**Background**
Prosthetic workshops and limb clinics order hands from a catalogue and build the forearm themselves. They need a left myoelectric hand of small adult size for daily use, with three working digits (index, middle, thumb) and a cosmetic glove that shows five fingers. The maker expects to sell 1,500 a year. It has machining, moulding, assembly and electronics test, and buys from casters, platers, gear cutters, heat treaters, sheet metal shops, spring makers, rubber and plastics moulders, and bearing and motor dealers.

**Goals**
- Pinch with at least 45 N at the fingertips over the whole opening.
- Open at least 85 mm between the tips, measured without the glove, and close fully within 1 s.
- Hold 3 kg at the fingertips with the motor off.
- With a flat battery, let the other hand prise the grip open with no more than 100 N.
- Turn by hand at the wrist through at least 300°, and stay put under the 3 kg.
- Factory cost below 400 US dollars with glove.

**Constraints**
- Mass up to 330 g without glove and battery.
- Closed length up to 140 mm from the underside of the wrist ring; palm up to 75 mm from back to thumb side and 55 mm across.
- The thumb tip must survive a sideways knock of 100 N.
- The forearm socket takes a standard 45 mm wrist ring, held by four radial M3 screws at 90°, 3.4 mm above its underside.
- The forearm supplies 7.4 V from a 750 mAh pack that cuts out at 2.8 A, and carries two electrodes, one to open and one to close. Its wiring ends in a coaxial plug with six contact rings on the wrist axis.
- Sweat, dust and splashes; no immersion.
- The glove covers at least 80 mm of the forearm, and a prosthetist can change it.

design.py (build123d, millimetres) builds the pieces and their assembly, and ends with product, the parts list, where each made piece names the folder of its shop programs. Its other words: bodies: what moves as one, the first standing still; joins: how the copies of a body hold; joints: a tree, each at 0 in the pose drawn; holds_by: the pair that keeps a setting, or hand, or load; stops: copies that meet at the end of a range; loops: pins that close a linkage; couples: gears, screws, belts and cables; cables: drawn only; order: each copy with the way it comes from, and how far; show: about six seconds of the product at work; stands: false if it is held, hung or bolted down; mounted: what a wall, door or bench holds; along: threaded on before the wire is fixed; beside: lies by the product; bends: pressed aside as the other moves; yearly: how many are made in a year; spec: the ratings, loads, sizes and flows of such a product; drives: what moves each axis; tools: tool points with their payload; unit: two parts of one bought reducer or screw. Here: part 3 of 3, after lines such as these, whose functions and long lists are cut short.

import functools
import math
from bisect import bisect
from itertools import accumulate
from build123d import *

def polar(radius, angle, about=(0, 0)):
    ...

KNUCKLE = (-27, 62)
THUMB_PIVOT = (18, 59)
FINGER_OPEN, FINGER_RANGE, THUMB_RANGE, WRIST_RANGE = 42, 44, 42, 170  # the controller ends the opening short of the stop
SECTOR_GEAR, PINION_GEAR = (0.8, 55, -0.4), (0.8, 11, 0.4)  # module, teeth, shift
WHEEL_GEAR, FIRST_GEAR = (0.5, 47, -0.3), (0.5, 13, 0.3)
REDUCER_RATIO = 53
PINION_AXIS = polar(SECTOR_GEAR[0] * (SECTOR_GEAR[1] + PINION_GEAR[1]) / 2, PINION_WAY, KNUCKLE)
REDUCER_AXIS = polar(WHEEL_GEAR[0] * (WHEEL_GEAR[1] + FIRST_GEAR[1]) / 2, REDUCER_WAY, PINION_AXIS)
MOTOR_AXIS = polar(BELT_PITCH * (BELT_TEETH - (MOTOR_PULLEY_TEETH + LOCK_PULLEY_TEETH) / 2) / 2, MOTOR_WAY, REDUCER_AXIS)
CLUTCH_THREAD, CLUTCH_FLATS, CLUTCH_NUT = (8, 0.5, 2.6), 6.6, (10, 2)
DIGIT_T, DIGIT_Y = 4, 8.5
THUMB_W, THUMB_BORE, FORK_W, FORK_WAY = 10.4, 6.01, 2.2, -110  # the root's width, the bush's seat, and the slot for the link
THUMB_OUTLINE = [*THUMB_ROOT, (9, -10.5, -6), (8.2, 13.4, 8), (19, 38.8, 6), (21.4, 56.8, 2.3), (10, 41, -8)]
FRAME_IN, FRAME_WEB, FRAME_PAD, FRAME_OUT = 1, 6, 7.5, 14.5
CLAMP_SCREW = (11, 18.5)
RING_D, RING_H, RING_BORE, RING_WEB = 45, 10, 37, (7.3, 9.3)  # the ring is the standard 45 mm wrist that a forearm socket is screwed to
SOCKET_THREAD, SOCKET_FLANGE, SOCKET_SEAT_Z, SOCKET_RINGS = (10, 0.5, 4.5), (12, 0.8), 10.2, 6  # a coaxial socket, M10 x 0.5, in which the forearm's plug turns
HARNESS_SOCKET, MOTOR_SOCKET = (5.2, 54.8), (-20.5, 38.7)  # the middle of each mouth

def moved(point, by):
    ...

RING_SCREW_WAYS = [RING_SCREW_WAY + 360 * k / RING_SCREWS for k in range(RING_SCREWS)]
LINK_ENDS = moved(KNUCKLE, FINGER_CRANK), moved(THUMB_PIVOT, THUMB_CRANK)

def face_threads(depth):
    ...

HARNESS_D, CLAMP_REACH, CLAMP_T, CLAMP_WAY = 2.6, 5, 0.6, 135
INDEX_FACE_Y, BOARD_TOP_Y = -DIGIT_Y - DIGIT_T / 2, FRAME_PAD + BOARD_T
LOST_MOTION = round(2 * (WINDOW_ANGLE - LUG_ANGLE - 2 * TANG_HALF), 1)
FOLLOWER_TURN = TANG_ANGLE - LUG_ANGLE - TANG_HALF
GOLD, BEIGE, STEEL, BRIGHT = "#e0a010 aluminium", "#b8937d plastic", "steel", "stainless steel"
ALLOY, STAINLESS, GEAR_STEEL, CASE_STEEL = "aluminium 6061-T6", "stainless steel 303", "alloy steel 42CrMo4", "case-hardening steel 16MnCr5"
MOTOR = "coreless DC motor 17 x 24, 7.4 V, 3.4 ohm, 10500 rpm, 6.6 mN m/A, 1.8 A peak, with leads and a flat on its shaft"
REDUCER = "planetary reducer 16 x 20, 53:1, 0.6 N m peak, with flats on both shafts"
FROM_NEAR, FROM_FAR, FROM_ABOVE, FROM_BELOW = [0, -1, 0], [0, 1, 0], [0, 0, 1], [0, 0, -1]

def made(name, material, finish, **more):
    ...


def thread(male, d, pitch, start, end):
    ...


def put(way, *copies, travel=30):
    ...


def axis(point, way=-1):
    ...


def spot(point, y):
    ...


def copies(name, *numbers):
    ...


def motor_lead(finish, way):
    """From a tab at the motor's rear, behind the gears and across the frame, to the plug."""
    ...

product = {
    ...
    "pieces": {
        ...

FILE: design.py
        **made("Sector", CASE_STEEL, "blackened steel"), **made("Pinion shaft", CASE_STEEL, STEEL), **made("Spur wheel", GEAR_STEEL, "blackened steel"),
        **made("Reducer pinion", GEAR_STEEL, "blackened steel"), **made("Lock drum", "bearing steel 100Cr6", STEEL), **made("Lock spring", "spring steel", STEEL, flexible=True),
        **made("Lock follower", "free-cutting steel 11SMnPb30", "blackened steel"), **made("Lock pulley", "brass C360", "brass"), **made("Motor pulley", "brass C360", "brass"),
        **made("Control board", "FR4", "green plastic"), **made("Near shell", "ABS", BEIGE), **made("Far shell", "ABS", BEIGE), **made("Glove", "silicone", "#ad7446 rubber"),
        "Motor": {"bought": MOTOR, "finish": "nickel", "material": "steel", "grams": 21, "threads": face_threads(3.5)},
        "Motor rotor": {"bought": MOTOR, "finish": STEEL, "material": "steel", "grams": 6},
        "Reducer": {"bought": REDUCER, "finish": STEEL, "material": "steel", "grams": 15, "threads": face_threads(3.5)},
        "Reducer output": {"bought": REDUCER, "finish": STEEL, "material": "steel", "grams": 7},
        "Reducer input": {"bought": REDUCER, "finish": STEEL, "material": "steel", "grams": 4},
        "Belt": {"bought": "toothed belt MXL, 32 teeth, 3.2 wide", "finish": "black rubber", "material": "rubber", "grams": 0.2},
        "Bearing inner ring": {"bought": "BEARING 685"}, "Bearing outer ring": {"bought": "BEARING 685"},
        "Needle bearing": {"bought": "drawn cup needle bearing HK0606, 6 x 10 x 6", "finish": STEEL, "material": "steel", "grams": 1.5},
        "Disc spring": {"bought": "disc spring 18 x 8.2 x 0.5, free height 1.1, 265 N at 0.65", "finish": "blackened steel", "material": "spring steel", "grams": 0.8},
        "Clutch nut": {"bought": "thin steel hexagon nut M8 x 0.5, 10 across flats", "finish": "zinc steel", "material": "steel", "grams": 0.6, "threads": [thread(False, *CLUTCH_THREAD[:2], 0, CLUTCH_NUT[1])]},
        "Belt washer": {"bought": "flat washer 3.7 x 10 x 0.5", "finish": BRIGHT, "material": "stainless steel 304", "grams": 0.3},
        "Wave spring": {"bought": "nested wave spring 22 x 28, three turns of 3 x 0.4, free height 3.4, 260 N at 2", "finish": BRIGHT, "material": "stainless spring steel 301", "grams": 2.3},  # drawn flat
        "Wrist shim": {"bought": "shim rings DIN 988 14 x 20, picked to 0.5", "finish": BRIGHT, "material": "stainless steel 304", "grams": 0.6},
        "Wrist socket": {"bought": "coaxial rotary socket M10 x 0.5, six contact rings, 2 A a ring, with its lead", "finish": "nickel", "material": "brass", "grams": 2.5, "threads": [thread(True, *SOCKET_THREAD[:2], 0, -SOCKET_THREAD[2])]},
        "Harness socket": {"bought": "keyed 8-way board socket JST SM08B-SRSS, 1 A a contact", "finish": "white plastic", "material": "PA6", "grams": 0.2},
        "Harness plug": {"bought": "keyed 8-way plug JST SHR-08V, 1 A a contact", "finish": "white plastic", "material": "PA6", "grams": 0.1},
        "Motor socket": {"bought": "keyed 2-way board socket Molex Pico-EZmate 78171-0002, 2.5 A", "finish": "black plastic", "material": "PA6", "grams": 0.05},
        "Motor plug": {"bought": "keyed 2-way plug Molex Pico-EZmate 78172-0002, 2.5 A", "finish": "black plastic", "material": "PA6", "grams": 0.03},
        "Cable clamp": {"bought": "nylon P-clip for 2.6 mm cable", "finish": "white plastic", "material": "PA6", "grams": 0.1},
        "Ring screw": {"bought": "stainless pan head screw DIN 7985 M3x6, cross recess", "finish": BRIGHT, "material": "stainless steel 304", "grams": 0.7, "threads": [thread(True, 3, 0.5, 0, -6)]},
        "Tie screw": {"bought": "ISO7045 M3x25 8.8"}, "Small screw": {"bought": "ISO7045 M2x5"}, "Shell screw": {"bought": "TAPPING 2x8"},
        "Foot screw": {"bought": "ISO10642 M2.5x10"}, "Bracket screw": {"bought": "ISO10642 M2.5x10"}, "Post screw": {"bought": "ISO10642 M2.5x20"}, "Face screw": {"bought": "ISO10642 M2x5"}, "Set screw": {"bought": "ISO4026 M1.6x2.5"},
        "Wrist stop pin": {"bought": "ISO2338 3x6"}, "Foot dowel": {"bought": "ISO2338 2.5x8"}, "Bracket dowel": {"bought": "ISO2338 2.5x6"},
        "Crank pin": {"bought": "hardened dowel pin ISO 8734 3x10", "finish": STEEL, "material": "steel", "grams": 0.55},
        "Link pin": {"bought": "hardened dowel pin ISO 8734 4x10", "finish": STEEL, "material": "steel", "grams": 1},
        "Stop pin": {"bought": "hardened dowel pin ISO 8734 4x20", "finish": STEEL, "material": "steel", "grams": 2},
        "Magnet": {"bought": "MAGNET 2x4"}, "Shaft clip": {"bought": "DIN6799 2.3"},
    },
    "bodies": {
        "wrist": ["Wrist ring-1", *copies("Ring screw", 1, 2, 3, 4), "Wrist bush-1", *copies("Friction washer", 1, 2), "Glove-1"],
        "hand": ["Wrist hub-1", "Wrist socket-1", "Keyed washer-1", "Wave spring-1", "Wrist shim-1", "Wrist nut-1", "Wrist stop pin-1", "Foot dowel-1", *copies("Foot screw", 1, 2, 3), "Frame-1", "Side plate-1",
                 *copies("Frame post", 1, 2), *copies("Post screw", 1, 2), "Stop pin-1", "Knuckle pin-1", "Thumb pin-1", "Bearing outer ring-1", "Needle bearing-1",
                 "Pinion bracket-1", "Bracket screw-1", *copies("Pinion bush", 1, 2), *copies("Bracket dowel", 1, 2), "Reducer-1", "Motor-1", *copies("Face screw", 1, 2), "Lock drum-1", "Belt-1",
                 "Control board-1", *copies("Small screw", 1, 2, 3, 4, 5), "Harness socket-1", "Harness plug-1", "Motor socket-1", "Motor plug-1", "Cable clamp-1",
                 "Near shell-1", "Far shell-1", *copies("Shell screw", 1, 2)],
        "fingers": [*copies("Finger", 1, 2), "Index sleeve-1", "Middle sleeve-1", "Long bush-1", "Short bush-1", "Magnet-1", "Sector-1", "Finger spacer-1", "Knuckle stud-1", "Tie screw-1", "Crank pin-1"],
        "thumb": ["Thumb-1", "Thumb sleeve-1", "Long bush-2", "Link pin-1"],
        "link": ["Link-1"],
        "pinion": ["Pinion shaft-1", "Bearing inner ring-1", "Clutch hub-1", "Clutch disc-1", *copies("Disc spring", 1, 2), "Clutch nut-1", "Shaft clip-1"],
        "wheel": ["Spur wheel-1"],
        "reducer output": ["Reducer output-1", "Reducer pinion-1"],
        "lock": ["Reducer input-1", "Lock follower-1", "Set screw-1", "Lock spring-1", "Belt washer-1", "Shaft clip-2"],
        "lock pulley": ["Lock pulley-1"],
        "rotor": ["Motor rotor-1", "Motor pulley-1", "Set screw-2"],
    },
    # The machine screws, but for the ring's four, the wrist nut (5 N m) and the clutch nut go in with medium thread locker, so both can be set again; glue is retaining compound.
    # The tie screw clamps the middle finger to the sector: it is of class 8.8 and is tightened to 1.1 N m.
    # Lock drum, clutch, gear teeth, needle bearing, bushes and link eyes take a light synthetic grease (NLGI 1); belt and friction washers stay dry. Neither is drawn
    "joins": [
        ["Wrist stop pin-1", "Wrist hub-1", "press"], ["Foot dowel-1", "Frame-1", "press"], ["Stop pin-1", "Frame-1", "press"], ["Lock drum-1", "Frame-1", "press"],
        ["Bearing outer ring-1", "Frame-1", "press"], ["Bearing inner ring-1", "Pinion shaft-1", "press"], ["Needle bearing-1", "Side plate-1", "press"],
        ["Pinion bush-1", "Side plate-1", "press"], ["Pinion bush-2", "Pinion bracket-1", "press"], *[[dowel, "Side plate-1", "press"] for dowel in copies("Bracket dowel", 1, 2)],
        ["Long bush-1", "Finger-1", "press"], ["Long bush-1", "Sector-1", "press"], ["Short bush-1", "Finger-2", "press"], ["Long bush-2", "Thumb-1", "press"],
        ["Crank pin-1", "Sector-1", "press"], ["Link pin-1", "Thumb-1", "press"], ["Magnet-1", "Finger-2", "glue"], ["Knuckle pin-1", "Frame-1", "glue"], ["Thumb pin-1", "Frame-1", "glue"],
        ["Index sleeve-1", "Finger-1", "press"], ["Middle sleeve-1", "Finger-2", "press"], ["Thumb sleeve-1", "Thumb-1", "press"],  # stretched on; drawn unstretched, 0.3 into the blades
        ["Harness socket-1", "Control board-1", "solder"], ["Motor socket-1", "Control board-1", "solder"], ["Harness plug-1", "Harness socket-1", "press"], ["Motor plug-1", "Motor socket-1", "press"],  # the plugs hold by their detents and pull out by hand
    ],
    "joints": [
        # The wrist slips at 1.8 N m (friction 0.21), and still at 1.7 when 0.1 has worn off; the payload, held sideways, asks 1.1.
        {"name": "wrist", "type": "hinge", "on": "wrist", "moves": "hand", "at": [0, 0, RING_H], "axis": [0, 0, 1], "range": [-WRIST_RANGE, WRIST_RANGE], "holds_by": ["Friction washer-1", "Keyed washer-1"]},
        {"name": "fingers", "type": "hinge", "on": "hand", "moves": "fingers", **axis(KNUCKLE), "range": [0, FINGER_RANGE]},
        {"name": "thumb", "type": "hinge", "on": "hand", "moves": "thumb", **axis(THUMB_PIVOT, 1), "range": [0, THUMB_RANGE]},
        {"name": "link", "type": "hinge", "on": "fingers", "moves": "link", **axis(LINK_ENDS[0])},
        {"name": "pinion", "type": "hinge", "on": "hand", "moves": "pinion", **axis(PINION_AXIS)},
        {"name": "clutch", "type": "hinge", "on": "pinion", "moves": "wheel", **axis(PINION_AXIS), "holds_by": ["Clutch disc-1", "Spur wheel-1"]},  # it slips only under overload
        {"name": "reducer output", "type": "hinge", "on": "hand", "moves": "reducer output", **axis(REDUCER_AXIS)},
        {"name": "lock", "type": "hinge", "on": "hand", "moves": "lock", **axis(REDUCER_AXIS)},
        {"name": "lock pulley", "type": "hinge", "on": "lock", "moves": "lock pulley", **axis(REDUCER_AXIS), "range": [0, LOST_MOTION]},  # on reversing it runs this far before the other tang meets the lug
        {"name": "rotor", "type": "hinge", "on": "hand", "moves": "rotor", **axis(MOTOR_AXIS)},
    ],
    "stops": [*[{"joint": "wrist", "at": way * WRIST_RANGE, "between": ["Wrist stop pin-1", "Wrist ring-1"]} for way in (-1, 1)], {"joint": "fingers", "at": FINGER_RANGE, "between": ["Sector-1", "Stop pin-1"]}],
    "bends": [["Lock spring-1", "Lock pulley-1"]],
    "loops": [{"between": ["link", "thumb"], **axis(LINK_ENDS[1])}],
    "couples": [
        {"follows": "pinion", "drive": "fingers", "ratio": -SECTOR_GEAR[1] / PINION_GEAR[1], "between": ["Pinion shaft-1", "Sector-1"]},
        {"follows": "reducer output", "drive": "pinion", "ratio": -WHEEL_GEAR[1] / FIRST_GEAR[1], "between": ["Reducer pinion-1", "Spur wheel-1"]},
        {"follows": "lock", "drive": "reducer output", "ratio": REDUCER_RATIO, "between": ["Reducer input-1", "Reducer output-1"], "unit": True},
        {"follows": "rotor", "drive": "lock", "between": ["Motor pulley-1", "Lock pulley-1"], "belt": "Belt-1"},
    ],
    # The motor gives 4.5 mN m steady and 11.7 at the 1.8 A limit; the belt passes 95%, the lock drags 0.7 mN m, and the 958:1 behind it pass 62%. The reducer then gives 0.49 N m.
    # The peak is a pinch of 52 to 58 N over the whole opening of 98 mm. The brake is the wrap-spring lock, which holds whenever the motor doesn't drive
    "drives": [{"joint": "fingers", "by": ["Motor-1", "Motor rotor-1"], "rated": 2.3, "peak": 7.2, "speed": 50, "brake": True}],
    "tools": [{"on": "Index sleeve-1", "at": [36, -DIGIT_Y, 117], "payload_kg": 3}],
    # Supply: 7.4 V, 750 mAh lithium pack with switch and protection (2.8 A) in the forearm; one ring a pole of the wrist socket, two wires a pole of the harness, J1, fuse F1 (2 A).
    # Rail 3.3 V, 25 mA: regulator U1, for controller U2, sensor U3 and both electrodes, whose supply, return and two signals take the other four rings and wires. R9 and R10 pull a lost signal to zero.
    # Motor: resettable fuse F2 (holds 0.5 A, opens within seconds at a stall), H-bridge Q1 to Q4 (5 A), J2 and the red and black leads.
    # U2 reads shunt R1. Closing, it holds the current to 1.8 A and stops after 0.2 s above 1.2 A, which a flat pack still drives through a hot motor; opening, it holds it to 0.7 A.
    # It starts the same way again only after the opposite signal.
    # Position: Hall sensor U3 on the board reads the magnet in the middle finger, 9 mV a degree near the open end, so a slip of the clutch doesn't upset it. U2 slows the motor
    # from 38 degrees and stops it at 42, 2 short of the stop pin. It learns the pin's place once, at the run-in, at a fifth of the speed and 0.3 A.
    # The lock needs no power. There is no fan or stop button: the motor stands when the signals end.
    # The wrist socket turns with the hand on the forearm's coaxial plug, so no wire twists. The harness is eight 0.08 mm2 wires, drawn as one cable
    "cables": [
        {"d": HARNESS_D, "finish": "grey rubber", "through": [
            ["hand", [1.5, -1.5, SOCKET_SEAT_Z + SOCKET_FLANGE[1]], [0, 0, 1]],
            ["hand", spot(polar(CLAMP_REACH, CLAMP_WAY, CLAMP_SCREW), FRAME_IN - HARNESS_D / 2 - CLAMP_T), spot(polar(1, CLAMP_WAY - 90), 0)],
            ["hand", [12.8, -0.9, 30], [0.5, 0, 0.87]], ["hand", [16.6, 1.5, 39.5], [0.2, 0.5, 0.85]], ["hand", [15.5, 7.8, 49], [-0.4, 0.4, 0.8]],
            ["hand", [HARNESS_SOCKET[0] + 1.5, BOARD_TOP_Y + 1.45, HARNESS_SOCKET[1]], [-1, 0, 0.1]]]},
        motor_lead("red rubber", -1), motor_lead("black rubber", 1),
    ],
    "order": [
        {"group": "index", "steps": [{"put": ["Finger-1"]}, {"put": ["Index sleeve-1"], "along": "Finger-1"}, put(FROM_NEAR, "Long bush-1")]},
        {"group": "middle", "steps": [{"put": ["Finger-2"]}, {"put": ["Middle sleeve-1"], "along": "Finger-2"}, put(FROM_FAR, "Short bush-1", "Magnet-1")]},

        {"group": "thumb", "steps": [{"put": ["Thumb-1"]}, {"put": ["Thumb sleeve-1"], "along": "Thumb-1"}, put(FROM_NEAR, "Long bush-2"), put(spot(polar(1, FORK_WAY), 0), "Link-1", travel=15), put(FROM_NEAR, "Link pin-1")]},
        {"group": "digits", "steps": [{"put": ["Sector-1"]}, put(FROM_NEAR, "Crank pin-1"), put(FROM_NEAR, "@thumb"), put(FROM_NEAR, "@index")]},
        {"group": "motor", "steps": [{"put": ["Motor-1", "Motor rotor-1"]}, put(FROM_FAR, "Motor pulley-1"), put([1, 0, 0], "Set screw-2", travel=10)]},
        {"group": "reducer", "steps": [{"put": ["Reducer-1", "Reducer output-1", "Reducer input-1"]}, put(FROM_FAR, "Lock follower-1"), put(spot(polar(1, FOLLOWER_TURN), 0), "Set screw-1", travel=10)]},
        {"group": "plate", "steps": [{"put": ["Side plate-1"]}, put(FROM_FAR, "Needle bearing-1", "Pinion bush-1"), put(FROM_NEAR, *copies("Bracket dowel", 1, 2)), put(FROM_FAR, "@reducer"), put(FROM_NEAR, *copies("Face screw", 1, 2))]},
        {"group": "clutch", "steps": [{"put": ["Clutch hub-1"]}, *[put(FROM_FAR, copy) for copy in ("Spur wheel-1", "Clutch disc-1", *copies("Disc spring", 1, 2), "Clutch nut-1")]]},
        {"group": "bracket", "steps": [{"put": ["Pinion bracket-1"]}, put(FROM_FAR, "Pinion bush-2")]},
        {"group": "board", "steps": [{"put": ["Control board-1"]}, put(FROM_FAR, "Harness socket-1", "Motor socket-1")]},
        {"group": "hub", "steps": [{"put": ["Wrist hub-1"]}, put(FROM_BELOW, "Wrist stop pin-1"), put(FROM_ABOVE, "Wrist socket-1")]},
        {"group": "mechanism", "steps": [
            {"put": ["Frame-1"]}, put(FROM_NEAR, "Lock drum-1", "Stop pin-1"), put(FROM_NEAR, "Bearing outer ring-1", "Bearing inner ring-1"), put(FROM_BELOW, "Foot dowel-1"),
            put(FROM_NEAR, "Knuckle pin-1", "Thumb pin-1"), put(FROM_NEAR, "@motor", travel=40), put(FROM_FAR, *copies("Small screw", 4, 5)),
            put(FROM_NEAR, "Pinion shaft-1", *copies("Frame post", 1, 2)), put(FROM_NEAR, "@digits"),  # the digits go onto the standing pins
            put(FROM_NEAR, "@plate", travel=45), put(FROM_NEAR, *copies("Post screw", 1, 2)),  # the follower passes the empty drum at any angle
            put(FROM_FAR, "Finger spacer-1"), put(FROM_FAR, "@middle"), put(FROM_NEAR, "Knuckle stud-1"), put(FROM_FAR, "Tie screw-1", travel=40),
            put(FROM_NEAR, "@clutch"), put([-1, 0, 0], "Shaft clip-1"), put(FROM_NEAR, "Reducer pinion-1"), put(FROM_NEAR, "@bracket"), put(FROM_NEAR, "Bracket screw-1"),
            put(FROM_FAR, "Lock spring-1"),  # wound down in a loading tube, and pushed out of it into the drum's open end, astride the lug, as far as the lip
            put(FROM_FAR, "Lock pulley-1"), put(FROM_FAR, "Belt-1"), put(FROM_FAR, "Belt washer-1"), put([-1, 0, 0], "Shaft clip-2"),  # then the motor is slid back and its screws are tightened
            put(FROM_FAR, "@board"), put(FROM_FAR, *copies("Small screw", 1, 2)), put(FROM_BELOW, "Motor plug-1", travel=3.5), put(FROM_BELOW, "@hub"), put(FROM_BELOW, *copies("Foot screw", 1, 2, 3))]},
        {"put": ["Wrist ring-1"]}, put(FROM_ABOVE, "Wrist bush-1", "Friction washer-2"), put(FROM_ABOVE, "@mechanism"),
        *[put(FROM_BELOW, copy) for copy in ("Friction washer-1", "Keyed washer-1", "Wave spring-1", "Wrist shim-1", "Wrist nut-1")],
        *[put([*polar(1, way), 0], f"Ring screw-{k + 1}", travel=15) for k, way in enumerate(RING_SCREW_WAYS)],
        put([1, 0, 0], "Cable clamp-1"), put(FROM_NEAR, "Small screw-3"), put([1, 0, 0], "Harness plug-1", travel=20),
        put(FROM_NEAR, "Near shell-1", travel=40), put(FROM_FAR, "Far shell-1", travel=40), put(FROM_NEAR, *copies("Shell screw", 1, 2)), put(FROM_ABOVE, "Glove-1"),
    ],
    "show": [{"move": {"fingers": FINGER_OPEN}, "seconds": 1}, {"move": {"wrist": 70}, "seconds": 1}, {"move": {"fingers": 12}, "seconds": 0.8}, {"move": {"wrist": -110}, "seconds": 1.5},
             {"move": {"fingers": FINGER_OPEN}, "seconds": 0.7}, {"move": {"wrist": 0, "fingers": 0}, "seconds": 1.2}],
    "stands": False,  # in use the forearm socket holds the ring
    "mounted": ["Wrist ring-1"],
    "beside": ["Glove-1"],
    "spec": {"grams": 270, "volts": 7.4,  # the mass is without glove and battery
             "loads": [{"joint": "fingers", "newton_metres": 10},  # the most that the slip clutch passes
                       {"on": "Thumb-1", "newtons": 100, "way": FROM_FAR, "at": spot(moved(THUMB_PIVOT, THUMB_OUTLINE[5]), -DIGIT_Y)}]},  # a knock from the side, which it doesn't limit
}
